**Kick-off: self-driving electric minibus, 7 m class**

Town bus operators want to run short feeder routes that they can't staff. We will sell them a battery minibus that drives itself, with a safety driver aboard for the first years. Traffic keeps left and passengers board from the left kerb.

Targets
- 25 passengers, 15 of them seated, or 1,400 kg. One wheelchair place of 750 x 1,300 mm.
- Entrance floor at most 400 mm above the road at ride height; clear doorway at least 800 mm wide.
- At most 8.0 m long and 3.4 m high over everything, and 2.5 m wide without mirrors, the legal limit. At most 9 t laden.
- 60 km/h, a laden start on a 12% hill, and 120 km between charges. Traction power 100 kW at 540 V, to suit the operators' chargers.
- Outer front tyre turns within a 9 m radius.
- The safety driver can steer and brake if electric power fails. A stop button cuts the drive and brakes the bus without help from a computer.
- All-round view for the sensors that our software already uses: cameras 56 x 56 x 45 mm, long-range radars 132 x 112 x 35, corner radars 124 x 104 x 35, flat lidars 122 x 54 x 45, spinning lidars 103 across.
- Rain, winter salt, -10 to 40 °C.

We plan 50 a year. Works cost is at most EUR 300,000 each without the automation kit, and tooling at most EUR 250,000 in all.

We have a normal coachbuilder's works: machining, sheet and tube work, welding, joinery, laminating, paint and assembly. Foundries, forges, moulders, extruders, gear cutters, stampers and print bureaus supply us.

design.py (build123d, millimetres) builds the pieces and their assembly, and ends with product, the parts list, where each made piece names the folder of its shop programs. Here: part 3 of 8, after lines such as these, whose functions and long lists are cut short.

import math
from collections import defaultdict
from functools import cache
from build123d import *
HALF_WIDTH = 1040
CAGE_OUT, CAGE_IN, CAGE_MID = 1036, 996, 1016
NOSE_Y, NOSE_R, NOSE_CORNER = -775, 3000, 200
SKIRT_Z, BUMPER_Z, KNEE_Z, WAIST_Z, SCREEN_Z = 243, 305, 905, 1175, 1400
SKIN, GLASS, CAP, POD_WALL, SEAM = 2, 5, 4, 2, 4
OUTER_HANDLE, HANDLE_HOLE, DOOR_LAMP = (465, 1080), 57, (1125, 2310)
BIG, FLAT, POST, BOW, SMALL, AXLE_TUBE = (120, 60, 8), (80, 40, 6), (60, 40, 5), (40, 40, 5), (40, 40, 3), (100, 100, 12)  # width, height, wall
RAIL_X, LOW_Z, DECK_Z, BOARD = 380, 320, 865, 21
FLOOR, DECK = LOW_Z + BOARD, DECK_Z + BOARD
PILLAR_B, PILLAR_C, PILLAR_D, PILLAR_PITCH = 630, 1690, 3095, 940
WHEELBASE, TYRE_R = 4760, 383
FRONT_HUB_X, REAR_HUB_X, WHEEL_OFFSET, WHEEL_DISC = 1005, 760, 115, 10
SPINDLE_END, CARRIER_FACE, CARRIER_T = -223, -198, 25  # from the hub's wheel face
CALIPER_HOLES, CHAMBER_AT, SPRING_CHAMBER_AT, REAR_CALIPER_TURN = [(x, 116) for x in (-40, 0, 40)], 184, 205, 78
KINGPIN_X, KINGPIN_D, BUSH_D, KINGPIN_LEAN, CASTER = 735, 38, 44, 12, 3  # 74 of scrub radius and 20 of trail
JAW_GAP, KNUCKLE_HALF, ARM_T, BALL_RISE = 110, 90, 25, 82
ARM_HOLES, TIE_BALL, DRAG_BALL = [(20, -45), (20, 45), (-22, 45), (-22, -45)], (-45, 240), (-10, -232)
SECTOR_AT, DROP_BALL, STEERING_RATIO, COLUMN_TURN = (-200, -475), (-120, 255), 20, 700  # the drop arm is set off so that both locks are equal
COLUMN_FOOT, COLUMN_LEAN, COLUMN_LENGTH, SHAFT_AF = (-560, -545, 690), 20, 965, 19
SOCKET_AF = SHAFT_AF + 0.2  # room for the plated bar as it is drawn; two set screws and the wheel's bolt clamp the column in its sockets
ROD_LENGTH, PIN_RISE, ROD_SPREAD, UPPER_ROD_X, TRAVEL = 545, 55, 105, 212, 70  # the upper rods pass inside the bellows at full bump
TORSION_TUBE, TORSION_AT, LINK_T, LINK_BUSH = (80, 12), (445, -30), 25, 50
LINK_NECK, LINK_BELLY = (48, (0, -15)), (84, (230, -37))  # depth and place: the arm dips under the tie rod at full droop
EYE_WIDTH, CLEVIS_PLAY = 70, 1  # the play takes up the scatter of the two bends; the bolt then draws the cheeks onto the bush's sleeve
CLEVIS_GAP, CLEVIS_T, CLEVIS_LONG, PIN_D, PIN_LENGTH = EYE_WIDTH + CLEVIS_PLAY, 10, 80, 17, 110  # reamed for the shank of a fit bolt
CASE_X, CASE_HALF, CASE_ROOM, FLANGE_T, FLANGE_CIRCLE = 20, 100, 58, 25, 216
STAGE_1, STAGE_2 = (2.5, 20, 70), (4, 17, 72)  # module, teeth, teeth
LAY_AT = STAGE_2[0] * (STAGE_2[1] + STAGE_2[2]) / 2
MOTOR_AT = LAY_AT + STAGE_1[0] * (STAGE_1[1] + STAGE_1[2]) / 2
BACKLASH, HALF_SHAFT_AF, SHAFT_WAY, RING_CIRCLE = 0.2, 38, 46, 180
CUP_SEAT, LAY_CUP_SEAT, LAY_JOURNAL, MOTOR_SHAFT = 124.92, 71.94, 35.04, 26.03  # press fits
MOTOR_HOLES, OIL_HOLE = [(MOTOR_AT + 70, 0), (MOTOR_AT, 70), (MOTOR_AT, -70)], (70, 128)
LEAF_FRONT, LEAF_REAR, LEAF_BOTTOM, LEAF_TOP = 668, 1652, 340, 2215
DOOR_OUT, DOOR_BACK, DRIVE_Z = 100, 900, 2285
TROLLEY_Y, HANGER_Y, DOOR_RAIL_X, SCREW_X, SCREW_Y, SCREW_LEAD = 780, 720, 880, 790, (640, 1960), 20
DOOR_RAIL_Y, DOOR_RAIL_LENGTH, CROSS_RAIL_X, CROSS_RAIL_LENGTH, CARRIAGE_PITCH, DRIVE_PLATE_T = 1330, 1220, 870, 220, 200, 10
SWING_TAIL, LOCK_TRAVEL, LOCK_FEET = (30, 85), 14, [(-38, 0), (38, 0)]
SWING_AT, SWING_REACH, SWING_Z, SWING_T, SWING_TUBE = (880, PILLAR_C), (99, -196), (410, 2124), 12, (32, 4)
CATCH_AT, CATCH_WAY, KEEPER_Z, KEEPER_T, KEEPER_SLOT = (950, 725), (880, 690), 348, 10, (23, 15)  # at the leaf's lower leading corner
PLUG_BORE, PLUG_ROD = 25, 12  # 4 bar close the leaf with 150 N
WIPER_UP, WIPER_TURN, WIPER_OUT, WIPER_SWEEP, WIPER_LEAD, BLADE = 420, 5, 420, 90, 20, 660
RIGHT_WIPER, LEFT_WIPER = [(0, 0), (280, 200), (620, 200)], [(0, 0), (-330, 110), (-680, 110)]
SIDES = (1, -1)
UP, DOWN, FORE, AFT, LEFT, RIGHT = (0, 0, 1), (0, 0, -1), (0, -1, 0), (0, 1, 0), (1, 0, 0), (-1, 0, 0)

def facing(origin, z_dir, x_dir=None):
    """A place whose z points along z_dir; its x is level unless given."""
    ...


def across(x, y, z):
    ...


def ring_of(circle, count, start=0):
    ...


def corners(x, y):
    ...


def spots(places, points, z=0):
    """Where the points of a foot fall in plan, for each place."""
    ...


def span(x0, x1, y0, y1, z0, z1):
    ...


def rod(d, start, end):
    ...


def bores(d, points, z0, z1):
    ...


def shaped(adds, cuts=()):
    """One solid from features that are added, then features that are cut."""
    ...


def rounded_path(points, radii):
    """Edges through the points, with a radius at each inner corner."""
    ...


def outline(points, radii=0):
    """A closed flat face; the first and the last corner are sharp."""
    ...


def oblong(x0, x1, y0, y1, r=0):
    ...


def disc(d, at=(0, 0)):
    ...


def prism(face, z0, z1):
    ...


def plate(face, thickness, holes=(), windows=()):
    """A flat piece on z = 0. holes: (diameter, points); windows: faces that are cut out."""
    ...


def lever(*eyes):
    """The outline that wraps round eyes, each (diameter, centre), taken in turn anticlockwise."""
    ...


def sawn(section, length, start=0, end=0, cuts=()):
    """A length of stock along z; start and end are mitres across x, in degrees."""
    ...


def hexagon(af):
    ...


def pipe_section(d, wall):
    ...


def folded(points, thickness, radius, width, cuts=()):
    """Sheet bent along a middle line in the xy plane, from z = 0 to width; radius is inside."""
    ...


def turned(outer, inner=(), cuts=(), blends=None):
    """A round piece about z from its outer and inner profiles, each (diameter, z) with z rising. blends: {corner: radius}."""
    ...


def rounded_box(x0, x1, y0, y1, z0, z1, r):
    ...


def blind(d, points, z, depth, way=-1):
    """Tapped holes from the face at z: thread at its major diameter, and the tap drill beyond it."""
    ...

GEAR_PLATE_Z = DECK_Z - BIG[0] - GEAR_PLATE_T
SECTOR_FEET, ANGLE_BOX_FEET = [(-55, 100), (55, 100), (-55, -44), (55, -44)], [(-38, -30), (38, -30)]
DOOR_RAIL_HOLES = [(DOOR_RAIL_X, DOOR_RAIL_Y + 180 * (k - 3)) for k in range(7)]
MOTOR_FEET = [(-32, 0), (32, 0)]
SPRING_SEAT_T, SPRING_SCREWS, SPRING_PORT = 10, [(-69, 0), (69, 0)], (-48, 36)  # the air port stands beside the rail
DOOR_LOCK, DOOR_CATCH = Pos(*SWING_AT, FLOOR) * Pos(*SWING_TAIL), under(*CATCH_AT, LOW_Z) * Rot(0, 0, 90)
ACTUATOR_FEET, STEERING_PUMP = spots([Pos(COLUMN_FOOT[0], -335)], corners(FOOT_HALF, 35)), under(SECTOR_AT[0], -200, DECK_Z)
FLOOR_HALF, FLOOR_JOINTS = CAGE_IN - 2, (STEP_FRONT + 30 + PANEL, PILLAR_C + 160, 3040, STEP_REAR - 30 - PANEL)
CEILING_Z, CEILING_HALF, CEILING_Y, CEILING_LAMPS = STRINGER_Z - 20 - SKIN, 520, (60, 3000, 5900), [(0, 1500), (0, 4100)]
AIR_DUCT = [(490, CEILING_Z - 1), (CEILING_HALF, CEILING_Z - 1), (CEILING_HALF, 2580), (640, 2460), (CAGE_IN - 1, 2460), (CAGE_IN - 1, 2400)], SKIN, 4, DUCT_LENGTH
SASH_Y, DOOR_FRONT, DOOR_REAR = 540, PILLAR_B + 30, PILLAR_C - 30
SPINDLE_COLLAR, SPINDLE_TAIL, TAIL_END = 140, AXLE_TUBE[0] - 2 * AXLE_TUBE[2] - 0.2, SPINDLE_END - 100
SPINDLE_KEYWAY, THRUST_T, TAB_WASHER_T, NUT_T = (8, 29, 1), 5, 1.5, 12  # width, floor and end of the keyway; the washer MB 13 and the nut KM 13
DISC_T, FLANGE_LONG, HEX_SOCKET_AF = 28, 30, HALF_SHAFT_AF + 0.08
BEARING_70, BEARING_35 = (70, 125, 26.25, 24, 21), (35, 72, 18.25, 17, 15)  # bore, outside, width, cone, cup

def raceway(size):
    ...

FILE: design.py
def make_bearing_cone(size):
    bore, _, width, cone, cup = size
    (small, large), corner = raceway(size), 0.03 * bore
    at = lambda z: small + (large - small) * z / cup - 0.08
    return turned([(at(width - cone), width - cone), (at(cup), cup), (bore * 1.26, cup), (bore * 1.26, width)], [(bore, width - cone), (bore, width - corner), (bore + 2 * corner, width)])


def make_shim(size):
    """Its thickness is chosen at assembly, to set the bearings' preload."""
    return plate(disc(size[1] - 1), SHIM, [(size[1] - 11, [(0, 0)])])


def make_hub_seal():
    return turned([(125, 0), (125, 12)], [(89.6, 0), (89.6, 4), (116, 4), (116, 12)])


def make_spindle_nut():
    return turned([(85, 0), (85, NUT_T)], [(65, 0), (65, NUT_T)], [Rot(0, 0, 90 * k) * span(39.5, 45, -3.5, 3.5, -1, NUT_T + 1) for k in range(4)])


# ======== Front axle and steering ========
WEB_IN, SPINDLE_IN, SPINDLE_AXES = 37, FRONT_HUB_X + SPINDLE_END - KINGPIN_X, Rot(0, KINGPIN_LEAN, 0)
WEB_HALF, WEB_TOP, LUG_BACK, LUG_HALF, BOLT_STEP = 65, 118, -38, 38, 100
EYE_TAIL, EYE_STEP, EYE_TOP, EYE_HALF = -95, -62, 76, 54
KNUCKLES = [Pos(s * KINGPIN_X, 0, TYRE_R) * Rot(-CASTER, 0, 0) * Rot(0, -s * KINGPIN_LEAN, 0) * Rot(0, 0, 90 - 90 * s) for s in SIDES]
BEAM_MITRE = math.degrees(math.atan(math.tan(math.radians(KINGPIN_LEAN)) / math.cos(math.radians(CASTER))))
BEAM_END = KINGPIN_X + EYE_TAIL / math.cos(math.radians(BEAM_MITRE))
EYES = [facing(at.position, at.z_axis.direction, (s, 0, math.tan(math.radians(BEAM_MITRE)))) for s, at in zip(SIDES, KNUCKLES)]
EYE_R, GREASE_Z, SECTOR_AF = 34, 72, 38
STOP_TURN, STOP_LEVER, STOP_Z, STOP_STAND, STOP_THREAD = 48, 52, 30, 22, 24  # the inner wheel's web meets a stop screw just past full lock
STOP_SEATS = [Rot(0, 0, s * STOP_TURN) * across(WEB_IN - STOP_STAND, s * STOP_LEVER, STOP_Z) for s in SIDES]
STEERING_STOPS = [at * seat for at, seat in zip(EYES, STOP_SEATS)]
BUSH_FLANGE = 4.9  # it leaves the axle eye 0.2 of end play between both flanges
BUSH_OUTER = [(BUSH_D + 0.08, -34), (BUSH_D + 0.08, 0), (64, 0), (64, BUSH_FLANGE)]
BUSH_BORE = KINGPIN_D + 0.2  # it closes as the bush is pressed in, and then runs free on the kingpin
BUSH_INNER = [(BUSH_BORE, -34), (BUSH_BORE, BUSH_FLANGE)]
KINGPIN_OUTER = [(KINGPIN_D - 2, -89), (KINGPIN_D + 0.06, -87), (KINGPIN_D + 0.06, 87), (KINGPIN_D - 2, 89)]


def make_axle_beam():
    return sawn(AXLE_TUBE, 2 * BEAM_END, BEAM_MITRE, -BEAM_MITRE)


def axle_eye_outline():
    """Each flank has a shoulder that is square to its stop screw."""
    turn = math.radians(STOP_TURN)
    shoulder = [((WEB_IN - STOP_STAND - y * math.sin(turn)) / math.cos(turn), y) for y in (EYE_R, EYE_HALF)]
    flank, radii = [(0, EYE_R), *shoulder, (EYE_TAIL, EYE_HALF)], [12, 0, 0]
    return Face(Wire([Edge.make_three_point_arc((0, -EYE_R), (EYE_R, 0), (0, EYE_R)), *rounded_path(flank + [(x, -y) for x, y in reversed(flank)], radii + radii[::-1])]))


def make_axle_eye():
    """z along the kingpin; the tail stands higher, to cover the mitred end of the beam. Both shoulders are tapped, so that it serves on either side."""
    taps = [at * hole for at in STOP_SEATS for hole in blind(12, [(0, 0)], 0, STOP_THREAD)]
    return shaped([prism(axle_eye_outline(), -50, EYE_TOP)], [span(EYE_STEP, 50, -60, 60, 50, EYE_TOP), *bores(KINGPIN_D, [(0, 0)], -51, 51), *taps])


def make_kingpin():
    return turned(KINGPIN_OUTER)


def make_kingpin_bush():
    return turned(BUSH_OUTER, BUSH_INNER, [rod(4, (-BUSH_D, 0, JAW_GAP / 2 - GREASE_Z), (0, 0, JAW_GAP / 2 - GREASE_Z))])


def make_knuckle():
    """z along the kingpin; the web is a wedge whose outer face is square to the spindle."""
    face = SPINDLE_IN + CARRIER_T
    with BuildPart() as knuckle:
        add(span(WEB_IN, 120, -WEB_HALF, WEB_HALF, -KNUCKLE_HALF, WEB_TOP))
        add([span(LUG_BACK, WEB_IN, -half, half, s * JAW_GAP / 2, s * KNUCKLE_HALF) for s, half in zip(SIDES, (LUG_HALF, WEB_HALF))])
        add([SPINDLE_AXES * span(face, 200, -70, 70, -150, 200), SPINDLE_AXES * span(0, SPINDLE_IN, -70, 70, BOLT_STEP, 200)], mode=Mode.SUBTRACT)
        add(bores(BUSH_D, [(0, 0)], -100, 100), mode=Mode.SUBTRACT)
        add(SPINDLE_AXES * rod(90, (26, 0, 0), (face, 0, 0)), mode=Mode.SUBTRACT)
        add([SPINDLE_AXES * rod(15, (SPINDLE_IN, y, z), (face, y, z)) for y, z in CALIPER_HOLES], mode=Mode.SUBTRACT)
        add([rod(6, (LUG_BACK, 0, s * GREASE_Z), (0, 0, s * GREASE_Z)) for s in SIDES], mode=Mode.SUBTRACT)
        for hole in blind(14, ARM_HOLES, -KNUCKLE_HALF, 23, 1):
            add(hole, mode=Mode.SUBTRACT)
    return knuckle.part


def steering_arm(balls):
    with BuildSketch() as arm:
        add(lever(*[(44, hole) for hole in ARM_HOLES]))
        for x, y in balls:
            add(lever((70, (0, math.copysign(45, y))), (48, (x, y))))
    return plate(arm.sketch.face(), ARM_T, [(15, ARM_HOLES), (18, balls)])


def make_left_steering_arm():
    return steering_arm([TIE_BALL, DRAG_BALL])


def make_right_steering_arm():
    return steering_arm([TIE_BALL])


def drop_arm(windows=(), holes=()):
    return plate(lever((84, (0, 0)), (44, DROP_BALL)), ARM_T, [(18, [DROP_BALL]), *holes], windows)


def make_drop_arm():
    return drop_arm([hexagon(SECTOR_AF + 0.06)])


def make_ball_stud():
    """The ball's centre is the origin; the shank points to -z."""
    seat = -BALL_RISE - ARM_T
    return shaped([Solid.make_sphere(15), turned([(16, seat - 18), (16, seat + 1), (18, seat + 1), (18, -BALL_RISE), (34, -BALL_RISE), (18, -14), (18, 0)])])


def track_rod(length, flips):
    """A solid rod along x with a ball socket at each end; flips: the way each socket's stud leaves."""
    sockets = [rod(46, (x, 0, -8 * f), (x, 0, 21 * f)) for x, f in zip((0, length), flips)]
    seats = [Pos(x, 0, 0) * Solid.make_sphere(15.05) for x in (0, length)]
    mouths = [rod(28, (x, 0, -5 * f), (x, 0, -30 * f)) for x, f in zip((0, length), flips)]
    neck = [rod(16, (0, 0, 0), (length, 0, 0)), rod(30, (45, 0, 0), (length - 45, 0, 0))]
    return shaped(sockets + neck, seats + mouths)


TIE_STUDS = [at * Pos(TIE_BALL[0], s * TIE_BALL[1], BALL_RISE - KNUCKLE_HALF) for s, at in zip(SIDES, KNUCKLES)]
DRAG_STUD = KNUCKLES[0] * Pos(*DRAG_BALL, BALL_RISE - KNUCKLE_HALF)
BALL_Z = DRAG_STUD.position.Z
TIE_ENDS = [at.position for at in TIE_STUDS]
DRAG_ENDS = [Vector(SECTOR_AT[0] + DROP_BALL[0], SECTOR_AT[1] + DROP_BALL[1], BALL_Z), DRAG_STUD.position]
DROP_ARM_Z = BALL_Z + BALL_RISE
COLUMN = Pos(*COLUMN_FOOT) * Rot(-COLUMN_LEAN, 0, 0)
WORM_AT = (COLUMN_FOOT[1] - SECTOR_AT[1], COLUMN_FOOT[2] - GEAR_PLATE_Z)
ANGLE_BOX_TOP, JOINT_SPAN, COLUMN_START = GEAR_PLATE_Z - COLUMN_FOOT[2], (70, 170), 140  # the last two along the column
CROSS_SHAFT_X = (COLUMN_FOOT[0] + 35, SECTOR_AT[0] - 70)
COLUMN_PINCH, JOINT_PINCH = facing((0, SHAFT_AF / 2 + 8, 894), AFT), facing((0, -SHAFT_AF / 2 - 8, COLUMN_START + 15), FORE)


def make_tie_rod():
    return track_rod((TIE_ENDS[0] - TIE_ENDS[1]).length, (1, 1))


def make_drag_link():
    return track_rod((DRAG_ENDS[0] - DRAG_ENDS[1]).length, (-1, 1))


def sector_shaft(play):
    foot = DROP_ARM_Z + ARM_T - GEAR_PLATE_Z
    return [rod(48 + play, (0, 0, foot), (0, 0, -30)), rod(98 + play, (0, 0, -75 - play), (0, 0, -25 + play))]


def worm_shaft(play):
    y, z = WORM_AT
    return [rod(40 + play, (-100, y, z), (40 + play, y, z)), rod(46 + play, (-60 - play, y, z), (-50 + play, y, z))]


def make_steering_gear():
    body = [span(-80, 80, -120, 120, -100, 0), rod(120, (0, 0, -150), (0, 0, -90)), rod(84, (0, 0, DROP_ARM_Z + ARM_T + 6 - GEAR_PLATE_Z), (0, 0, -140)), rod(64, (70, *WORM_AT), (115, *WORM_AT))]
    return shaped(body, sector_shaft(0.1) + worm_shaft(0.1) + bores(12, SECTOR_FEET, -18, 0))


def make_sector_shaft():
    foot = DROP_ARM_Z - GEAR_PLATE_Z
    return shaped([*sector_shaft(0), prism(hexagon(SECTOR_AF), foot + 1, foot + ARM_T), rod(20, (0, 0, foot - 30), (0, 0, foot + 1))])


def make_worm_shaft():
    return shaped(worm_shaft(0), [across(-101, *WORM_AT) * prism(hexagon(SOCKET_AF), 0, 31.2)])


def bevel_shaft(play):
    return [rod(30 + play, (0, 0, 15.4 - play), (0, 0, 65)), rod(34 + play, (0, 0, 24 - play), (0, 0, 30 + play))]


def make_angle_box():
    shafts = [Rot(-COLUMN_LEAN, 0, 0) * s for s in bevel_shaft(0.1)] + [across(0, 0, 0) * s for s in bevel_shaft(0.1)]
    return shaped([span(-52, 52, -45, 45, -45, ANGLE_BOX_TOP)], shafts + bores(12, ANGLE_BOX_FEET, ANGLE_BOX_TOP - 18, ANGLE_BOX_TOP))


def make_bevel_shaft():
    return shaped(bevel_shaft(0), [prism(hexagon(SOCKET_AF), 34.8, 70)])


def make_cross_shaft():
    return sawn(hexagon(SHAFT_AF), CROSS_SHAFT_X[1] - CROSS_SHAFT_X[0])


def make_column_joint():
    """A double cardan joint: its stub slides in the angle box, a set screw locks its yoke on the column."""
    z0, z1 = JOINT_SPAN
    waists = [(d, z) for mid in (z0 + 20, z0 + 50) for d, z in ((40, mid - 5), (26, mid - 3), (26, mid + 3), (40, mid + 5))]
    return shaped([prism(hexagon(SHAFT_AF), 38, z0), turned([(40, z0), *waists, (40, z1)])], [prism(hexagon(SOCKET_AF), COLUMN_START, z1), JOINT_PINCH * rod(6, (0, 0, -9), (0, 0, 4))])


def make_column_shaft():
    length = COLUMN_LENGTH - COLUMN_START
    return sawn(hexagon(SHAFT_AF), length, cuts=blind(8, [(0, 0)], length, 18))


def actuator_sleeve(play):
    return [rod(34 + play, (0, 0, 300), (0, 0, 905)), rod(110 + play, (0, 0, 330 - play), (0, 0, 355 + play))]


def make_steering_actuator():
    """About the column's foot, z along the column. Both motors lie on the left, clear of the pedals."""
    foot = [COLUMN.inverse() * span(COLUMN_FOOT[0] - 75, COLUMN_FOOT[0] + 75, -440, y, DECK, DECK + h) for y, h in ((-385, 115), (-280, 30))]
    body = [rod(150, (0, 0, 300), (0, 0, 390)), rod(76, (0, 0, 380), (0, 0, 882)), span(0, 190, -36, 36, 330, 390), *foot, *bores(66, [(85, 0), (155, 0)], 380, 520)]
    return shaped(body, actuator_sleeve(0.1) + [rod(34.1, (0, 0, 100), (0, 0, 310))] + [COLUMN.inverse() * b for b in bores(10, ACTUATOR_FEET, DECK, DECK + 25)])

def make_actuator_sleeve():
    return shaped(actuator_sleeve(0), [prism(hexagon(SOCKET_AF), 290, 910), COLUMN_PINCH * rod(6, (0, 0, -9), (0, 0, 0))])


def make_steering_wheel():
    rim = Pos(0, 0, 55) * Solid.make_torus(209, 16)
    spokes = [Rot(0, 0, 45 + 90 * k) * span(40, 209, -16, 16, 48, 60) for k in range(4)]
    return shaped([rod(120, (0, 0, 0), (0, 0, 62)), *spokes, rim], [prism(hexagon(SOCKET_AF), -1, 45), *bores(9, [(0, 0)], 44, 63)])


# ======== Suspension, about an axle's middle with the rods toward +y ========
SPRING_Z = (TYRE_R + 50 + SPRING_SEAT_T, DECK_Z - 120 - SPRING_SEAT_T)
ELBOW_D, ELBOW_PITCH, ELBOW_H, ELBOW_REACH = 16.66, 1.337, 17, 27  # G3/8, for tube 10


def eye(x, y, d):
    return rod(d, (x - EYE_WIDTH / 2, y, 0), (x + EYE_WIDTH / 2, y, 0))


def make_upper_rod():
    ends = (0, 0), (RAIL_X - UPPER_ROD_X, ROD_LENGTH)
    return shaped([*[eye(*end, 58) for end in ends], rod(32, (*ends[0], 0), (*ends[1], 0))], [rod(PIN_D + 0.1, (x - 50, y, 0), (x + 50, y, 0)) for x, y in ends])


def make_link_arm():
    """About its eye at the axle. Two arms and the torsion tube are welded into the link that guides the axle and resists roll."""
    eyes, ring = [(0, 0), (ROD_LENGTH, 0)], (TORSION_TUBE[0] + 36, TORSION_AT)
    with BuildSketch() as arm:
        add([disc(LINK_BUSH + 32), lever(LINK_NECK, LINK_BELLY), lever(LINK_BELLY, ring), lever(ring, (LINK_BUSH + 32, eyes[1]))])
    return plate(arm.sketch.face(), LINK_T, [(LINK_BUSH, eyes), (TORSION_TUBE[0] + 0.3, [TORSION_AT])])


TORSION_LENGTH = 2 * RAIL_X + LINK_T + 15


def make_torsion_tube():
    return sawn(pipe_section(*TORSION_TUBE), TORSION_LENGTH)


def make_link_bush():
    half, shell = EYE_WIDTH / 2, LINK_BUSH + 0.08
    return turned([(28, -half), (28, -30), (shell, -25), (shell, 25), (28, 30), (28, half)], [(PIN_D + 0.1, -half), (PIN_D + 0.1, half)])


def make_damper_tube():
    return shaped([eye(0, 0, 42), rod(26, (0, 0, 0), (0, 0, 30)), rod(48, (0, 0, 24), (0, 0, 225))], [rod(PIN_D + 0.1, (-50, 0, 0), (50, 0, 0)), rod(18.1, (0, 0, 28), (0, 0, 230))])


def make_damper_rod():
    return shaped([eye(0, 0, 42), rod(18, (0, 0, -225), (0, 0, 0))], [rod(PIN_D + 0.1, (-50, 0, 0), (50, 0, 0))])


def make_air_spring():
    h = SPRING_Z[1] - SPRING_Z[0]
    points = [(0, 220), (70.1, 220), (70.1, 92), (105, 92), (105, h), (14.8, h), (14.8, h + 5), (0, h + 5)]
    with BuildPart() as spring:
        with BuildSketch(Plane.XZ):
            add(outline(points, [0, 0, 22, 28, 0, 0]))
        revolve(axis=Axis.Z)
        add(bores(24, [SPRING_PORT], h - 1, h + SPRING_SEAT_T))
        add(bores(10, SPRING_SCREWS, h - 18, h) + bores(ELBOW_D, [SPRING_PORT], h, h + SPRING_SEAT_T), mode=Mode.SUBTRACT)
        add(bores(8, [SPRING_PORT], points[0][1], h), mode=Mode.SUBTRACT)
    return spring.part


def make_air_elbow():
    """About its seat; the tube leaves toward +x."""
    knee, mouth = (0, 0, ELBOW_H), (ELBOW_REACH, 0, ELBOW_H)
    body = [rod(ELBOW_D, (0, 0, -8), (0, 0, 0)), prism(hexagon(20), 0, 6), rod(18, (0, 0, 6), (0, 0, ELBOW_H + 9)), rod(16, knee, mouth)]
    return shaped(body, [rod(7, (0, 0, -9), (0, 0, ELBOW_H + 4)), rod(6, knee, mouth), rod(10, (6, 0, ELBOW_H), mouth)])


def make_spring_piston():
    return turned([(29.6, -5), (29.6, 0), (160, 0), (160, 18), (140, 19), (140, 148)], cuts=bores(10, SPRING_SCREWS, 0, 17))


# ======== Rear axle, about the gear case's middle, z along the axle, x rearward ========
RING_Z, LAY_WHEEL_Z, LAY_PINION_Z = (-5, 45), (-54, -24), (-8, 48)
RING_SCREWS, FLANGE_SCREWS = ring_of(RING_CIRCLE, 12), [p for a in (20, 55, 125, 160) for p in ring_of(FLANGE_CIRCLE, 2, a)]
CASE_EYES, CASE_WALL, CASE_SIDE, CASE_LIP, CASE_LIP_T = ((316, (0, 0)), (180, (MOTOR_AT, 0))), 12, 22, 38, 16
CASE_BOSSES = ((256, (0, 0)), (130, (LAY_AT, 0)), (174, (MOTOR_AT, 0)))
LAY_SEAT, MOTOR_PILOT, CASE_DRAFT, COVER_T = 50, 100, 2, 15
LAY_HUB, LAY_HUB_END, LAY_FIT = 90, -12, 0.09  # the lay wheel drives by the press fit of its long hub
KEY = (8, 16.3)
SHIM, AXLE_PILOT, SPIGOT, DOWEL_D = 1, 100, 99.92, 10
PINION_BEARING, PINION_BEARING_Z = (25, 62, 17), -20  # bore, outside, width
PINION_SEAT = PINION_BEARING[1] - 0.01  # both fits take 0.022 of the C3 bearing's 0.035 to 0.060
FLANGE_OUTER = [(SPIGOT - 2, -6), (SPIGOT, -5), (SPIGOT, 0), (250, 0), (250, FLANGE_T - 1), (248, FLANGE_T)]
FLANGE_INNER = [(60, -6), (60, FLANGE_T)]
COVER_OUTER = [(82, PINION_BEARING_Z), (84, PINION_BEARING_Z + 1), (84, CASE_HALF - 18), (SPIGOT, CASE_HALF - 10), (SPIGOT, CASE_HALF), (170, CASE_HALF), (170, CASE_HALF + COVER_T)]
COVER_SEAT = [(64, PINION_BEARING_Z), (PINION_SEAT, PINION_BEARING_Z + 1), (PINION_SEAT, PINION_BEARING_Z + PINION_BEARING[2]), (52, PINION_BEARING_Z + PINION_BEARING[2]), (52, 5)]


def case_outline(grow):
    return lever(*[(d + 2 * grow, at) for d, at in CASE_EYES])


def round_the_lip(*twelfths):
    line = case_outline(CASE_LIP - 11).outer_wire()
    start = line.param_at_point((MOTOR_AT + CASE_EYES[1][0] / 2 + CASE_LIP - 11, 0, 0))
    return [(round(p.X, 1), round(p.Y, 1)) for p in (line @ ((start + k / 12) % 1) for k in twelfths)]


CASE_BOLTS, CASE_DOWELS = round_the_lip(*range(12)), round_the_lip(3.5, 8.5)


def drafted(face_at, z0, z1):
    """face_at(grow) from z0 to z1, leaning in by the draft."""
    lean = (z1 - z0) * math.tan(math.radians(CASE_DRAFT))
    return Solid.make_loft([Pos(0, 0, z0) * face_at(0).outer_wire(), Pos(0, 0, z1) * face_at(-lean).outer_wire()], ruled=True)


def case_room(stock=0):
    lean = stock * math.tan(math.radians(CASE_DRAFT))
    room = drafted(lambda g: case_outline(lean + g), -stock, CASE_ROOM)
    return room.fillet(6, room.edges().group_by(Axis.Z)[-1])


def case_casting(stock=0):
    """The outside of the gear case half as cast, with stock on the joint and on the bosses."""
    lean = stock * math.tan(math.radians(CASE_DRAFT))
    shell = shaped([drafted(lambda g: case_outline(CASE_LIP + lean + g), -stock, CASE_LIP_T), drafted(lambda g: case_outline(CASE_WALL + g), 0, CASE_ROOM + CASE_SIDE)])
    shell = shell.fillet(4, shell.faces().filter_by(Plane.XY).sort_by(Axis.Z)[1].inner_wires()[0].edges())
    shell = shell.fillet(8, shell.edges().group_by(Axis.Z)[-1])
    case = shaped([shell, *[drafted(lambda g: disc(d + 2 * g, at), CASE_ROOM, CASE_HALF + stock) for d, at in CASE_BOSSES]])
    case = case.fillet(6, case.edges().filter_by(GeomType.HYPERBOLA))
    roots = case.faces().filter_by(Plane.XY).sort_by(Axis.Z)[2].inner_wires()
    return case.fillet(4, [edge for root in roots for edge in root.edges()])


def make_gear_case_half():
    """The middle of the axle beam: ductile iron, with a side wall that carries the tubes' bending moment."""
    cups = [Pos(x, 0) * turned([(d + 2, 50), (d + 2, CASE_ROOM), (d, CASE_ROOM + 1), (d, CASE_ROOM + size[2] + SHIM)]) for x, d, size in ((0, CUP_SEAT, BEARING_70), (LAY_AT, LAY_CUP_SEAT, BEARING_35))]
    seats = [*cups, rod(AXLE_PILOT, (0, 0, 50), (0, 0, 110)), rod(MOTOR_PILOT, (MOTOR_AT, 0, 50), (MOTOR_AT, 0, 110)), rod(60, (LAY_AT, 0, 50), (LAY_AT, 0, CASE_ROOM + 22))]
    lip = bores(11, CASE_BOLTS, -1, CASE_LIP_T + 1) + bores(DOWEL_D, CASE_DOWELS, -1, CASE_LIP_T + 1)
    return shaped([case_casting()], [case_room(), *seats, *lip] + bores(11, MOTOR_HOLES, 50, 110) + bores(16, [OIL_HOLE], 50, 90) + blind(16, FLANGE_SCREWS, CASE_HALF, 28))


def make_dowel():
    return turned([(DOWEL_D - 1, 0), (DOWEL_D, 2), (DOWEL_D, 22), (DOWEL_D - 1, 24)])


def teeth(module, count):
    """Involute spur teeth, one of them on +x."""
    pitch, angle = module * count / 2, math.radians(20)
    base, tip, root = pitch * math.cos(angle), pitch + module, pitch - 1.25 * module
    involute = lambda r: math.sqrt((r / base) ** 2 - 1) - math.acos(base / r)
    half = lambda r: (math.pi * module / 2 - BACKLASH) / (2 * pitch) + involute(pitch) - involute(max(r, base))
    polar = lambda r, a: Vector(r * math.cos(a), r * math.sin(a))
    low, blend = max(base, root), 0.6 * module * (root < base)
    foot = half(root) + 0.65 * blend / root
    edges = []
    for k in range(count):
        mid, step = 2 * math.pi * k / count, 2 * math.pi / count
        for s in SIDES:
            edges.append(Edge.make_spline([polar(r, mid + s * half(r)) for r in (low + (tip - low) * (j / 4) ** 1.5 for j in range(5))]))
            if blend:
                fillet_points = [polar(root + up * blend, mid + s * (half(root) + out * blend / root)) for up, out in ((1, 0), (0.55, 0.08), (0.2, 0.25), (0, 0.65))]
                edges += [Edge.make_line(polar(base, mid + s * half(base)), fillet_points[0]), Edge.make_spline(fillet_points)]
        edges.append(Edge.make_three_point_arc(polar(tip, mid - half(tip)), polar(tip, mid), polar(tip, mid + half(tip))))
        edges.append(Edge.make_three_point_arc(polar(root, mid + foot), polar(root, mid + step / 2), polar(root, mid + step - foot)))
    return Face(Wire(edges))


def tip_d(module, count):
    return module * (count + 2)


def gear(outer, inner, module, count, z, cuts=()):
    gaps = prism(disc(tip_d(module, count) + 4).cut(teeth(module, count)).face(), z[0] - 1, z[1] + 1)
    return turned([(d + 0.5 * (d == tip_d(module, count)), h) for d, h in outer], inner, [gaps, *cuts])


def blank(d, bore, z):
    return [(d, z[0]), (d, z[1])], [(bore + 2, z[0]), (bore, z[0] + 1), (bore, z[1] - 1), (bore + 2, z[1])]


RING_BLANK = blank(tip_d(STAGE_2[0], STAGE_2[2]), 150, RING_Z)
LAY_WHEEL_OUTER = [*[(tip_d(STAGE_1[0], STAGE_1[2]), z) for z in LAY_WHEEL_Z], (LAY_HUB + 4, LAY_WHEEL_Z[1]), (LAY_HUB, LAY_WHEEL_Z[1] + 2), (LAY_HUB, LAY_HUB_END)]
LAY_WHEEL_BLANK = LAY_WHEEL_OUTER, blank(LAY_HUB, LAY_SEAT, (LAY_WHEEL_Z[0], LAY_HUB_END))[1]
PINION_BLANK = blank(tip_d(*STAGE_1[:2]), 26, LAY_WHEEL_Z)
LAYSHAFT_OUTER = [(33, -75), (LAY_JOURNAL, -74), (LAY_JOURNAL, -CASE_ROOM), (LAY_SEAT - 1, -CASE_ROOM), (LAY_SEAT + LAY_FIT, 1 - CASE_ROOM), (LAY_SEAT + LAY_FIT, LAY_HUB_END), (55, LAY_HUB_END),
                  (55, LAY_PINION_Z[0] - 1), (57, LAY_PINION_Z[0]), (tip_d(*STAGE_2[:2]), LAY_PINION_Z[0]), (tip_d(*STAGE_2[:2]), LAY_PINION_Z[1]), (48, LAY_PINION_Z[1]), (44, LAY_PINION_Z[1] + 2),
                  (44, CASE_ROOM), (LAY_JOURNAL, CASE_ROOM), (LAY_JOURNAL, 74), (33, 75)]


def make_ring_gear():
    return gear(*RING_BLANK, STAGE_2[0], STAGE_2[2], RING_Z, bores(11, RING_SCREWS, -10, 50))


def make_layshaft():
    return gear(LAYSHAFT_OUTER, (), *STAGE_2[:2], LAY_PINION_Z)


def make_lay_wheel():
    return gear(*LAY_WHEEL_BLANK, STAGE_1[0], STAGE_1[2], LAY_WHEEL_Z)


def make_motor_pinion():
    return gear(*PINION_BLANK, *STAGE_1[:2], LAY_WHEEL_Z, [span(0, KEY[1], -KEY[0] / 2, KEY[0] / 2, -60, 0)])


def make_differential():
    outer = [(70, -82), (70, -CASE_ROOM), (88, -CASE_ROOM), (88, -55), (130, -50), (149.95, -30), (149.95, -19), (206, -19), (206, RING_Z[0]), (149.95, RING_Z[0]), (149.95, 42), (130, 52), (88, 55), (88, CASE_ROOM), (70, CASE_ROOM), (70, 82)]
    inner = [(SHAFT_WAY, -82), (SHAFT_WAY, -48.1), (80.1, -48.1), (80.1, -9.9), (10, -9.9), (10, 9.9), (80.1, 9.9), (80.1, 48.1), (SHAFT_WAY, 48.1), (SHAFT_WAY, 82)]
    return turned(outer, inner, bores(10, RING_SCREWS, -20, 0))


def make_side_gear():
    return shaped([rod(80, (0, 0, 10), (0, 0, 48))], [prism(hexagon(HEX_SOCKET_AF), 0, 50)])


MOTOR_LENGTH = 268
JOURNAL_Z = CASE_HALF + PINION_BEARING_Z
MOTOR_ROTOR = [(30, -250), (30, -225), (150, -225), (150, -45), (40, -45), (40, CASE_HALF + LAY_WHEEL_Z[0]), (MOTOR_SHAFT, CASE_HALF + LAY_WHEEL_Z[0]), (MOTOR_SHAFT, JOURNAL_Z),
               (PINION_BEARING[0] + 0.02, JOURNAL_Z), (PINION_BEARING[0] + 0.02, JOURNAL_Z + PINION_BEARING[2])]


def make_motor_stator():
    """About its mounting face, the shaft toward +z."""
    body = turned([(200, -MOTOR_LENGTH), (250, 16 - MOTOR_LENGTH), (260, 16 - MOTOR_LENGTH), (260, -24), (236, 0), (MOTOR_PILOT - 0.05, 0), (MOTOR_PILOT - 0.05, 6)],
                  [(0, -MOTOR_LENGTH), (0, -250.1), (30.1, -250.1), (30.1, -226), (152, -226), (152, -44), (40.1, -44), (40.1, 6)])
    return shaped([body, rounded_box(-55, 55, 110, 165, -200, -70, 8)], bores(10, [(x - MOTOR_AT, y) for x, y in MOTOR_HOLES], -20, 0))


def make_motor_rotor():
    key = span(0, KEY[1] - 0.2, 0.01 - KEY[0] / 2, KEY[0] / 2 - 0.01, CASE_HALF + LAY_WHEEL_Z[0] + 2, CASE_HALF + LAY_WHEEL_Z[1] - 2)
    return shaped([turned(MOTOR_ROTOR), Rot(0, 0, 180 / STAGE_1[1]) * key])


def make_case_cover():
    """Its nose reaches into the case and carries the bearing beside the motor pinion."""
    return turned(COVER_OUTER, [*COVER_SEAT, (0, COVER_SEAT[-1][1]), (0, COVER_OUTER[-1][1])], bores(11, [(x - MOTOR_AT, y) for x, y in MOTOR_HOLES], CASE_HALF - 1, CASE_HALF + COVER_T + 1))


def make_pinion_bearing_ring():
    bore, _, width = PINION_BEARING
    return turned([(34, 0), (34, width)], [(bore, 0), (bore, width)])


def make_pinion_bearing():
    _, outside, width = PINION_BEARING
    return turned([(outside, 0), (outside, width)], [(50, 0), (50, 3), (34.06, 3), (34.06, width - 3), (50, width - 3), (50, width)])


def make_tube_flange():
    return turned(FLANGE_OUTER, FLANGE_INNER, bores(17.5, FLANGE_SCREWS, -1, FLANGE_T + 1))


def axle_tube_length(s):
    return REAR_HUB_X + SPINDLE_END - s * CASE_X - CASE_HALF - FLANGE_T


def make_left_axle_tube():  # the outer end of each tube is bevelled through its wall for the butt weld
    return sawn(AXLE_TUBE, axle_tube_length(1))


def make_right_axle_tube():
    return sawn(AXLE_TUBE, axle_tube_length(-1))


def make_caliper_carrier():
    """Welded round the spindle's collar, it takes the brake's torque only."""
    face = lever((SPINDLE_COLLAR + 38, (0, 0)), (36, CALIPER_HOLES[2]), (36, CALIPER_HOLES[0]))
    return plate(face, CARRIER_T, [(SPINDLE_COLLAR + 0.3, [(0, 0)]), (15, CALIPER_HOLES)])


# ======== Door ========
LEAF_X, LEAF_RAILS_Z = CAGE_MID + 1, (LEAF_BOTTOM + 20, WAIST_Z, LEAF_TOP - 20)
TROLLEY_T, HANGER_T, CARRIAGE_H, CARRIAGE_HOLES = 10, 30, 30, corners(25, 16)
TROLLEY_Z, HANGER_Z, CROSS_CARRIAGE_X, PUSH_X = DRIVE_Z - CARRIAGE_H - TROLLEY_T, LEAF_TOP - HANGER_T, 820, 749
DOOR_TRACK = facing((DOOR_RAIL_X, DOOR_RAIL_Y, DRIVE_Z), DOWN, AFT)
PLUG_TRACKS = [facing((CROSS_RAIL_X, HANGER_Y + k * CARRIAGE_PITCH, TROLLEY_Z), DOWN, LEFT) for k in range(2)]
DOOR_CARRIAGES = [DOOR_TRACK * Pos(TROLLEY_Y + k * CARRIAGE_PITCH - DOOR_RAIL_Y, 0) for k in range(2)]
PLUG_CARRIAGES = [at * Pos(CROSS_CARRIAGE_X - CROSS_RAIL_X, 0) for at in PLUG_TRACKS]
PLUG_TRACK_HOLES = [(80 * k, 0) for k in (-1, 0, 1)]
CROSS_RAIL_HOLES = spots(PLUG_TRACKS, PLUG_TRACK_HOLES)
CYLINDER_FEET, PISTON_Z, NUT_Y, NUT_FEET = [(560, HANGER_Y), (705, HANGER_Y)], -69, 790, [(-24, 0), (24, 0)]
CHANNEL_SECTION, CHANNEL_X, CHANNEL_Y = [(0, 0), (3, 0), (3, 36), (33, 36), (33, 0), (36, 0), (36, 39), (0, 39)], LEAF_X - 56, (672, 1648)
SCREW_Z, BRACKET_T, PIVOT_PLAY, SHOULDER = DRIVE_Z - 17, 10, 0.7, 12  # the play at each end of the swing column takes up the scatter of its welded brackets
SEAL_SQUEEZE = 2.4
HEADER_X, HEADER_Y, HEADER_Z, HEADER_LIP_Y, BRACKET_NOTCH = (CEILING_HALF - SKIN, 958, 1030), (586, 2180), 2149, (665, 1650, 1800), 855
DOOR_HEADER = [(HEADER_X[0], 2620), (HEADER_X[0], HEADER_Z), (HEADER_X[1], HEADER_Z), (HEADER_X[1], HANGER_Z - 7)], SKIN, 4, HEADER_Y[1] - HEADER_Y[0]
HEADER_POSTS, HEADER_POST, HEADER_WAY = [(x, y) for x in (710, 930) for y in (605, 1995)], 20, (640, 830, 2400)
COLUMN_Z, COLUMN_HOLES, INNER_HANDLE = (480, SWING_Z[1] - 14), [(860, 555), (860, 865)], (1780, 1450)
COLUMN_COVER = [(CAGE_IN - 1, PILLAR_C + 25), (CAGE_IN - 1, PILLAR_C - 27), (835, PILLAR_C - 27), (835, 1840)], SKIN, 4, COLUMN_Z[1] - COLUMN_Z[0]


def make_door_stile():
    return sawn(SMALL, LEAF_TOP - LEAF_BOTTOM)


def make_door_rail():
    return sawn(SMALL, LEAF_REAR - LEAF_FRONT - 80)


def make_door_glass():
    return plate(oblong(LEAF_FRONT, LEAF_REAR, LEAF_BOTTOM, LEAF_TOP, 20), GLASS)


def make_door_seal():
    """Free, as it stands round the leaf; the pillars, the sill and the head rail press it."""
    free = oblong(DOOR_FRONT - SEAL_SQUEEZE, DOOR_REAR + SEAL_SQUEEZE, LOW_Z - SEAL_SQUEEZE, DRIVE_Z - 60 + SEAL_SQUEEZE)
    return plate(free, 16, windows=[oblong(LEAF_FRONT, LEAF_REAR, LEAF_BOTTOM, LEAF_TOP)])


def make_door_hanger():
    """The leaf's weight twists the neck ahead of the notch: the plate is thick so that the leaf hangs square."""
    x0, x1, y0, y1, y2 = 735, LEAF_X - 20, CHANNEL_Y[0], HANGER_Y + 28, HANGER_Y + 252
    a, b, y3 = CROSS_CARRIAGE_X + 46, CROSS_CARRIAGE_X - 46, y1 + CARRIAGE_PITCH
    face = outline([(x1, y0), (x1, y2), (x1 - 36, y2), (x1 - 36, y1), (a, y1), (a, y3), (b, y3), (b, y1), (x0, y1), (x0, y0)], [0, 10, 30, 30, 10, 10, 20, 10])
    return plate(face, HANGER_T, [(5.5, spots(PLUG_CARRIAGES, CARRIAGE_HOLES)), (6, [(PUSH_X, HANGER_Y)])])


def make_guide_channel():
    return sawn(outline(CHANNEL_SECTION), CHANNEL_Y[1] - CHANNEL_Y[0])


def make_trolley_plate():
    y0, y1, y2 = HANGER_Y - 30, TROLLEY_Y + 45, TROLLEY_Y + CARRIAGE_PITCH + 45
    face = outline([(985, y0), (985, y2), (755, y2), (755, y1), (530, y1), (530, y0)], [8, 8, 30, 8])
    return plate(face, TROLLEY_T, [(5.5, spots(DOOR_CARRIAGES, CARRIAGE_HOLES)), (5, CROSS_RAIL_HOLES), (6.6, CYLINDER_FEET + spots([Pos(SCREW_X, NUT_Y)], NUT_FEET))])


def make_swing_bracket():
    reach = CAGE_IN - SWING_AT[0]
    return plate(outline([(reach, 28), (-20, 20), (-20, -20), (reach, -28)], 16), BRACKET_T, [(16.2, [(0, 0)])])


def make_swing_tube():
    return sawn(pipe_section(*SWING_TUBE), SWING_Z[1] - SWING_Z[0] - SWING_T)


def make_swing_arm():  # the door lock's bolt stands in the lower arm's tail
    with BuildSketch() as arm:
        add([lever((40, (0, 0)), (32, SWING_REACH)), lever((44, (0, 0)), (36, SWING_TAIL))])
    return plate(arm.sketch.face(), SWING_T, [(12, [(0, 0)]), (10, [SWING_REACH]), (15, [SWING_TAIL])])


def make_column_cover():
    """It shuts in the swing column between its arms."""
    (_, y), (x, _) = COLUMN_COVER[0][1:3]
    holes = [rod(12, (at, y - 5, z - COLUMN_Z[0]), (at, y + 5, z - COLUMN_Z[0])) for at, z in COLUMN_HOLES]
    handle = (INNER_HANDLE[0], INNER_HANDLE[1] - COLUMN_Z[0])
    return folded(*COLUMN_COVER, [*holes, rod(HANDLE_HOLE, (x - 5, *handle), (x + 5, *handle))])


def header_edge():
    """Where the header's bottom departs from its lip, each (x, from, to) with the last two along the fold from its rear end: it is cut back at the posts and the swing bracket, and reaches the glass behind them."""
    front, rear, behind = (HEADER_Y[1] - y for y in HEADER_LIP_Y)
    return [(HEADER_X[1] - 10, front, DOOR_HEADER[3]), (BRACKET_NOTCH, behind, rear), (HEADER_X[2], 0, behind)]


def make_door_header():
    """The cover under the door's drive; it unscrews inward and down."""
    screws = [rod(6.6, (x, HEADER_Z - 5, HEADER_Y[1] - y), (x, HEADER_Z + 5, HEADER_Y[1] - y)) for x, y in HEADER_POSTS]
    with BuildPart() as header:
        add(folded(*DOOR_HEADER, screws))
        for x, z0, z1 in header_edge():
            add(span(min(x, HEADER_X[1] - 10), HALF_WIDTH, HEADER_Z - 5, DRIVE_Z, z0, z1), mode=Mode.SUBTRACT)
        x, z0, z1 = header_edge()[-1]
        add(span(HEADER_X[1] - 10, x, HEADER_Z - SKIN / 2, HEADER_Z + SKIN / 2, z0, z1))
    return header.part


def make_header_end():
    """The cables pass through the notch in its top."""
    x0, x1, z0, (a, b, sill), slope = HEADER_X[0] + SKIN / 2, CAGE_IN - 3, HEADER_Z + SKIN / 2, HEADER_WAY, AIR_DUCT[0][2:4]
    top = slope[1][1] - 2
    points = [(x0, slope[0][1] - 3), (x0, z0), (x1, z0), (x1, top), (b, top), (b, sill), (a, sill), (a, top - 1)]
    return plate(outline(points, [DOOR_HEADER[2], 0, AIR_DUCT[2], 0, 20, 20]), SKIN)


def make_header_post():
    half = HEADER_POST / 2
    return sawn(oblong(-half, half, -half, half), DRIVE_Z - HEADER_Z - SKIN / 2, cuts=blind(6, [(0, 0)], 0, 14, 1))


def make_door_keeper():  # the catch's bolt stands in it
    """Its slot lies along the leaf, so that the bolt finds it however the leaf settles."""
    x, y = CATCH_AT
    return plate(outline([(LEAF_X - 20, y - 20), (x - 20, y - 20), (x - 20, y + 20), (LEAF_X - 20, y + 20)], 18), KEEPER_T, windows=[Pos(x, y) * SlotOverall(*KEEPER_SLOT, rotation=90)])


def catch_bolt(play, down=0):
    """About the face that lies under the floor, z downward; drawn back, its tip is flush with the tread."""
    tip = LOW_Z - FLOOR - SKIN - LOCK_TRAVEL
    return [turned([(10 + play, tip), (14 + play, tip + 3), (14 + play, 30)]), rod(26 + play, (0, 0, 20), (0, 0, 40 + down))]


def make_door_catch():
    return unit((110, 80, 62), LOCK_FEET, 8, cuts=catch_bolt(0.1, LOCK_TRAVEL))


def make_catch_bolt():
    return shaped(catch_bolt(0))


def make_emergency_handle():
    """About the panel's face: a turn grip in a ring, with the cables' drum and the switch behind."""
    ring = turned([(HANDLE_HOLE - 1, -55), (HANDLE_HOLE - 1, 0), (72, 0), (72, 6), (68, 9)], [(0, -55), (0, -12), (50, -12), (52, 9)])
    return shaped([ring, rounded_box(-22, 22, -6, 6, -16, 8, 3)])


def make_handle_nut():
    return turned([(68, 0), (68, 8)], [(HANDLE_HOLE - 1, 0), (HANDLE_HOLE - 1, 8)])


def lock_bolt(play, down=0):
    top = SWING_Z[0] + SWING_T - FLOOR
    return [turned([(14 + play, 30), (14 + play, top - 3), (10 + play, top)]), rod(26 + play, (0, 0, 22 - down), (0, 0, 42))]


def make_door_lock():
    return unit((110, 80, 62), LOCK_FEET, 8, cuts=lock_bolt(0.1, LOCK_TRAVEL))


def make_lock_bolt():
    return shaped(lock_bolt(0))


def make_entrance_tread():
    return plate(oblong(590, FLOOR_HALF - 2, DOOR_FRONT + 10, DOOR_REAR - 10, 10), SKIN, [(9, spots([DOOR_CATCH], LOCK_FEET)), (16, [CATCH_AT, CATCH_WAY])])


def make_catch_cover():
    """It shuts in the door catch's cables between the tread and the cab deck; they lie in the groove in its back."""
    x, back, cable_z = CATCH_WAY[0], FLOOR_JOINTS[0], DECK + 30
    front = back + 2 * BOARD
    body = prism(outline([(x - 30, back), (x - 30, front), (x + 30, front), (x + 30, back)], 12), FLOOR + SKIN, cable_z + 24)
    body = body.fillet(8, body.edges().group_by(Axis.Z)[-1].sort_by(Axis.Y)[1:])
    return shaped([body], [span(x - 12, x + 12, back - 1, front - 8, FLOOR, cable_z), rod(24, (x, back - 1, cable_z), (x, front - 8, cable_z))])


def profile_rail(length, holes):
    waist = [span(-length, length, s * 7.3, s * 11, 7, 12) for s in SIDES]
    return shaped([span(-length / 2, length / 2, -10, 10, 0, 17.5)], waist + bores(6, holes, -1, 18) + bores(9.5, holes, 9, 18))


def make_door_track():
    return profile_rail(DOOR_RAIL_LENGTH, [(y - DOOR_RAIL_Y, 0) for _, y in DOOR_RAIL_HOLES])


def make_plug_track():
    return profile_rail(CROSS_RAIL_LENGTH, PLUG_TRACK_HOLES)


def make_carriage():
    way = [span(-50, 50, -10.04, 10.04, 11.96, 17.54), span(-50, 50, -7.34, 7.34, 0, 13), span(-50, 50, -10.04, 10.04, 0, 7.04)]
    return shaped([span(-46, 46, -22, 22, 4.6, CARRIAGE_H)], way + bores(5, CARRIAGE_HOLES, 22, CARRIAGE_H))


def along_cylinder(d, x0, x1):
    return rod(d, (x0, 0, PISTON_Z), (x1, 0, PISTON_Z))


def make_plug_cylinder():
    ways = [along_cylinder(PLUG_BORE + 0.1, 540, 570 + DOOR_OUT), along_cylinder(PLUG_ROD + 0.1, 660, 740)]
    return shaped([span(530, 730, -22, 22, PISTON_Z - 20, 0)], ways + bores(6, [(x, 0) for x, _ in CYLINDER_FEET], -14, 0))


def make_plug_piston():
    top = HANGER_Z - TROLLEY_Z
    return shaped([along_cylinder(PLUG_BORE, 540, 570), along_cylinder(PLUG_ROD, 560, 740), span(PUSH_X - 12, PUSH_X + 12, -12, 12, top - 24, top)], bores(6.6, [(PUSH_X, 0)], top - 25, top))


def screw_block(length):
    """A block that hangs under the drive plate; the ball screw lies along y."""
    return span(-42, 42, -length / 2, length / 2, -13, DRIVE_Z - SCREW_Z)


def ball_screw(play):
    return [rod(16 + play, (0, SCREW_Y[0] - SCREW_Y[1] + 12.2, 0), (0, 150, 0)), rod(12 + play, (0, SCREW_Y[0] - SCREW_Y[1] - 14, 0), (0, 0, 0)), rod(44 + play, (0, 80 - play, 0), (0, 160 + play, 0))]


def make_door_motor():
    return shaped([screw_block(50), rod(26, (0, 0, 0), (0, 60, 0)), rod(76, (0, 55, 0), (0, 200, 0))], ball_screw(0.1) + bores(6, MOTOR_FEET, 3, 18))


def make_door_screw():
    return shaped(ball_screw(0))


def make_door_nut():
    return shaped([span(-32, 32, -25, 25, TROLLEY_Z + TROLLEY_T - SCREW_Z, 13)], [rod(16.1, (0, -30, 0), (0, 30, 0)), *bores(6, NUT_FEET, -14, 1)])


def make_screw_bearing():
    return shaped([screw_block(24)], [rod(12.06, (0, -20, 0), (0, 20, 0)), *bores(6, MOTOR_FEET, 3, 18)])


def make_swing_pin():
    return shaped([rod(24, (0, 0, 0), (0, 0, 11)), rod(16, (0, 0, -SHOULDER), (0, 0, 0)), rod(12, (0, 0, -SHOULDER - 18), (0, 0, 0))], [prism(hexagon(8), 5, 12)])


def make_guide_roller():
    return shaped([rod(10, (0, 0, -SWING_T), (0, 0, 14)), rod(18, (0, 0, 0), (0, 0, 14)), rod(29.7, (0, 0, 14), (0, 0, 32))])


# ======== Wipers, about their pivots ========
WIPER_ARM_Z, WIPER_BRACKET_Z, LIFT_AT, SADDLE_Z = 22, -58, 32, 44


def make_wiper_motor():
    """A worm gearmotor about its mounting face, the shaft toward -z."""
    return shaped([rounded_box(-46, 46, -40, 40, 0, 52, 6), rod(60, (0, -30, 31), (0, -165, 31))], [rod(12.1, (0, 0, -1), (0, 0, 30)), rod(40.1, (0, 0, 19.9), (0, 0, 32.1)), *bores(6, MOTOR_FEET, 0, 14)])


def double_d(play):
    return disc(12 + play) & oblong(-4.5 - play / 2, 4.5 + play / 2, -7, 7)


def make_wiper_shaft():
    seat = WIPER_BRACKET_Z - WIPER_ARM_Z
    return shaped([rod(12, (0, 0, seat), (0, 0, 30)), rod(40, (0, 0, 20), (0, 0, 32)), prism(double_d(0), seat - 5, seat), rod(8, (0, 0, seat - 15), (0, 0, seat))])


def wiper_hinge(points):
    """On the hinge between an arm's head and its body: x along the arm, y along the pin."""
    return Rot(0, 0, math.degrees(math.atan2(points[1][1], points[1][0]))) * Pos(LIFT_AT, 0, 3)


def blade_place(points):
    """Where the middle of a parked blade lies on the glass, from the wiper's pivot."""
    x, y = points[2][0] - math.copysign(30, points[2][0]), points[2][1]
    off = x - math.copysign(WIPER_OUT, x)
    return Pos(x, y, math.sqrt(NOSE_R ** 2 - off ** 2) - NOSE_R) * Rot(0, math.degrees(math.asin(off / NOSE_R)), 0)


def wiper_head(points):
    at = wiper_hinge(points)
    return shaped([plate(disc(44), 6, windows=[double_d(0.2)]), at * span(-14, 3, -4, 4, -3, 3), at * rod(5, (0, -13, 0), (0, 13, 0))])


def wiper_arm(points):
    at, saddle = wiper_hinge(points), Pos(0, 0, -WIPER_ARM_Z) * blade_place(points)
    with BuildSketch() as arm:
        add(lever((24, spots([at], [(10, 0)])[0]), (22, points[1])))
        add(lever((22, points[1]), (14, points[2])))
    return shaped([plate(arm.sketch.face(), 6), at * span(-7, 20, -13, 13, -5, 5), saddle * span(-16, 16, -9, 9, WIPER_ARM_Z, SADDLE_Z)],
                  [at * span(-15, 6, -4.1, 4.1, -8, 8), at * rod(5.1, (0, -14, 0), (0, 14, 0)), saddle * rod(6.6, (0, 0, 0), (0, 0, 50))])


def make_right_wiper_head():
    return wiper_head(RIGHT_WIPER)


def make_left_wiper_head():
    return wiper_head(LEFT_WIPER)


def make_right_wiper_arm():
    return wiper_arm(RIGHT_WIPER)


def make_left_wiper_arm():
    return wiper_arm(LEFT_WIPER)


def make_wiper_blade():
    end = math.sqrt(NOSE_R ** 2 - (BLADE / 2) ** 2) - NOSE_R
    back = Wire.make_polygon([(BLADE / 2, end), (BLADE / 2, end + 8), (BLADE / 4, 12), (30, WIPER_ARM_Z), (-30, WIPER_ARM_Z), (-BLADE / 4, 12), (-BLADE / 2, end + 8), (-BLADE / 2, end)], close=False)
    bow = Face(Wire([Edge.make_three_point_arc((-BLADE / 2, end), (0, 0), (BLADE / 2, end)), *back.edges()]))
    return shaped([Rot(90, 0, 0) * prism(bow, -7, 7)], bores(6, [(0, 0)], WIPER_ARM_Z - 12, WIPER_ARM_Z))


# ======== Standard parts and units, as sold ========
HEX_HEADS = {6: (10, 4, 5.2), 8: (13, 5.3, 6.8), 10: (16, 6.4, 8.4), 12: (18, 7.5, 10.8), 14: (21, 8.8, 12.8), 16: (24, 10, 14.8), 20: (30, 12.5, 18)}  # flats, head, nut


def make_bolt(d, length):
    return shaped([prism(hexagon(HEX_HEADS[d][0]), 0, HEX_HEADS[d][1]), rod(d, (0, 0, -length), (0, 0, 0))])


def make_fit_bolt():
    """Its plain shank fills both cheeks of a clevis."""
    shank = EYE_WIDTH + 2 * CLEVIS_T - 1
    return shaped([make_bolt(16, PIN_LENGTH), rod(PIN_D, (0, 0, -shank), (0, 0, 0))])


WIDE_WASHERS = {6: (18, 1.6), 8: (24, 2), 20: (60, 4)}  # outside, thickness


def make_washer_bolt(d, length):
    """With a wide captive washer, for wood and plastics; the origin is under the washer."""
    wide, t = WIDE_WASHERS[d]
    return shaped([Pos(0, 0, t) * make_bolt(d, length), rod(wide, (0, 0, 0), (0, 0, t))])


def make_wide_washer(d):
    return plate(disc(WIDE_WASHERS[d][0]), WIDE_WASHERS[d][1], [(1.1 * d, [(0, 0)])])


def make_nut(d):
    return plate(hexagon(HEX_HEADS[d][0]), HEX_HEADS[d][2], [(d, [(0, 0)])])

def make_cap_screw(d, length):
    head, key = {3: (5.5, 2.5), 5: (8.5, 4), 6: (10, 5), 8: (13, 6), 10: (16, 8), 12: (18, 10)}[d]
    return shaped([rod(head, (0, 0, 0), (0, 0, d)), rod(d, (0, 0, -length), (0, 0, 0))], [prism(hexagon(key), 0.45 * d, d + 1)])


def make_lock_nut():
    return shaped([make_nut(16), prism(pipe_section(22, 3), 0, 15.5)])


def make_sector_nut():
    return shaped([make_nut(20), prism(pipe_section(28, 4), 0, 24)])


def make_grease_nipple():
    return shaped([prism(hexagon(7), 0, 3), turned([(6, -5.5), (6, 3), (4.9, 4.4), (4.9, 5.8), (6.5, 6.8), (6.5, 7.9), (3.2, 10.5)], [(2.5, -5.5), (2.5, 3), (0, 3), (0, 10.5)])])


def make_oil_plug():
    return turned([(16, -10), (16, 0), (21, 0), (21, 4.5)], cuts=[prism(hexagon(8), -3, 5)])


def make_cable_gland(bore):
    return shaped([prism(hexagon(30), 0, 19), turned([(25, -9), (25, 0), (28.8, 0), (28.8, 23), (19.4, 30)])], bores(bore, [(0, 0)], -10, 31))


def make_set_screw(length):
    return shaped([rod(6, (0, 0, -length), (0, 0, 0))], [prism(hexagon(3), -3.1, 1)])


def make_tapping_screw():
    return turned([(1, -16), (4.8, -12.2), (4.8, 0), (9.1, 0), (9.1, 2.3), (6.1, 4)])


def make_grommet(hole, panel=SKIN):
    ring = turned([(hole + 5, -panel - 2), (hole + 5, -panel), (hole, -panel), (hole, 0), (hole + 5, 0), (hole + 5, 2)], [(hole - 5, -panel - 2), (hole - 5, 2)])
    return ring.fillet(0.8, ring.edges().filter_by(GeomType.CIRCLE).group_by(SortBy.RADIUS)[-1])


def make_tow_cap():
    return turned([(25, -CAP - 3), (28, -CAP - 0.1), (25, -CAP - 0.1), (25, 0), (44, 0), (42, 2), (30, 3)], [(21, -CAP - 3), (21, 0), (0, 0), (0, 3)])
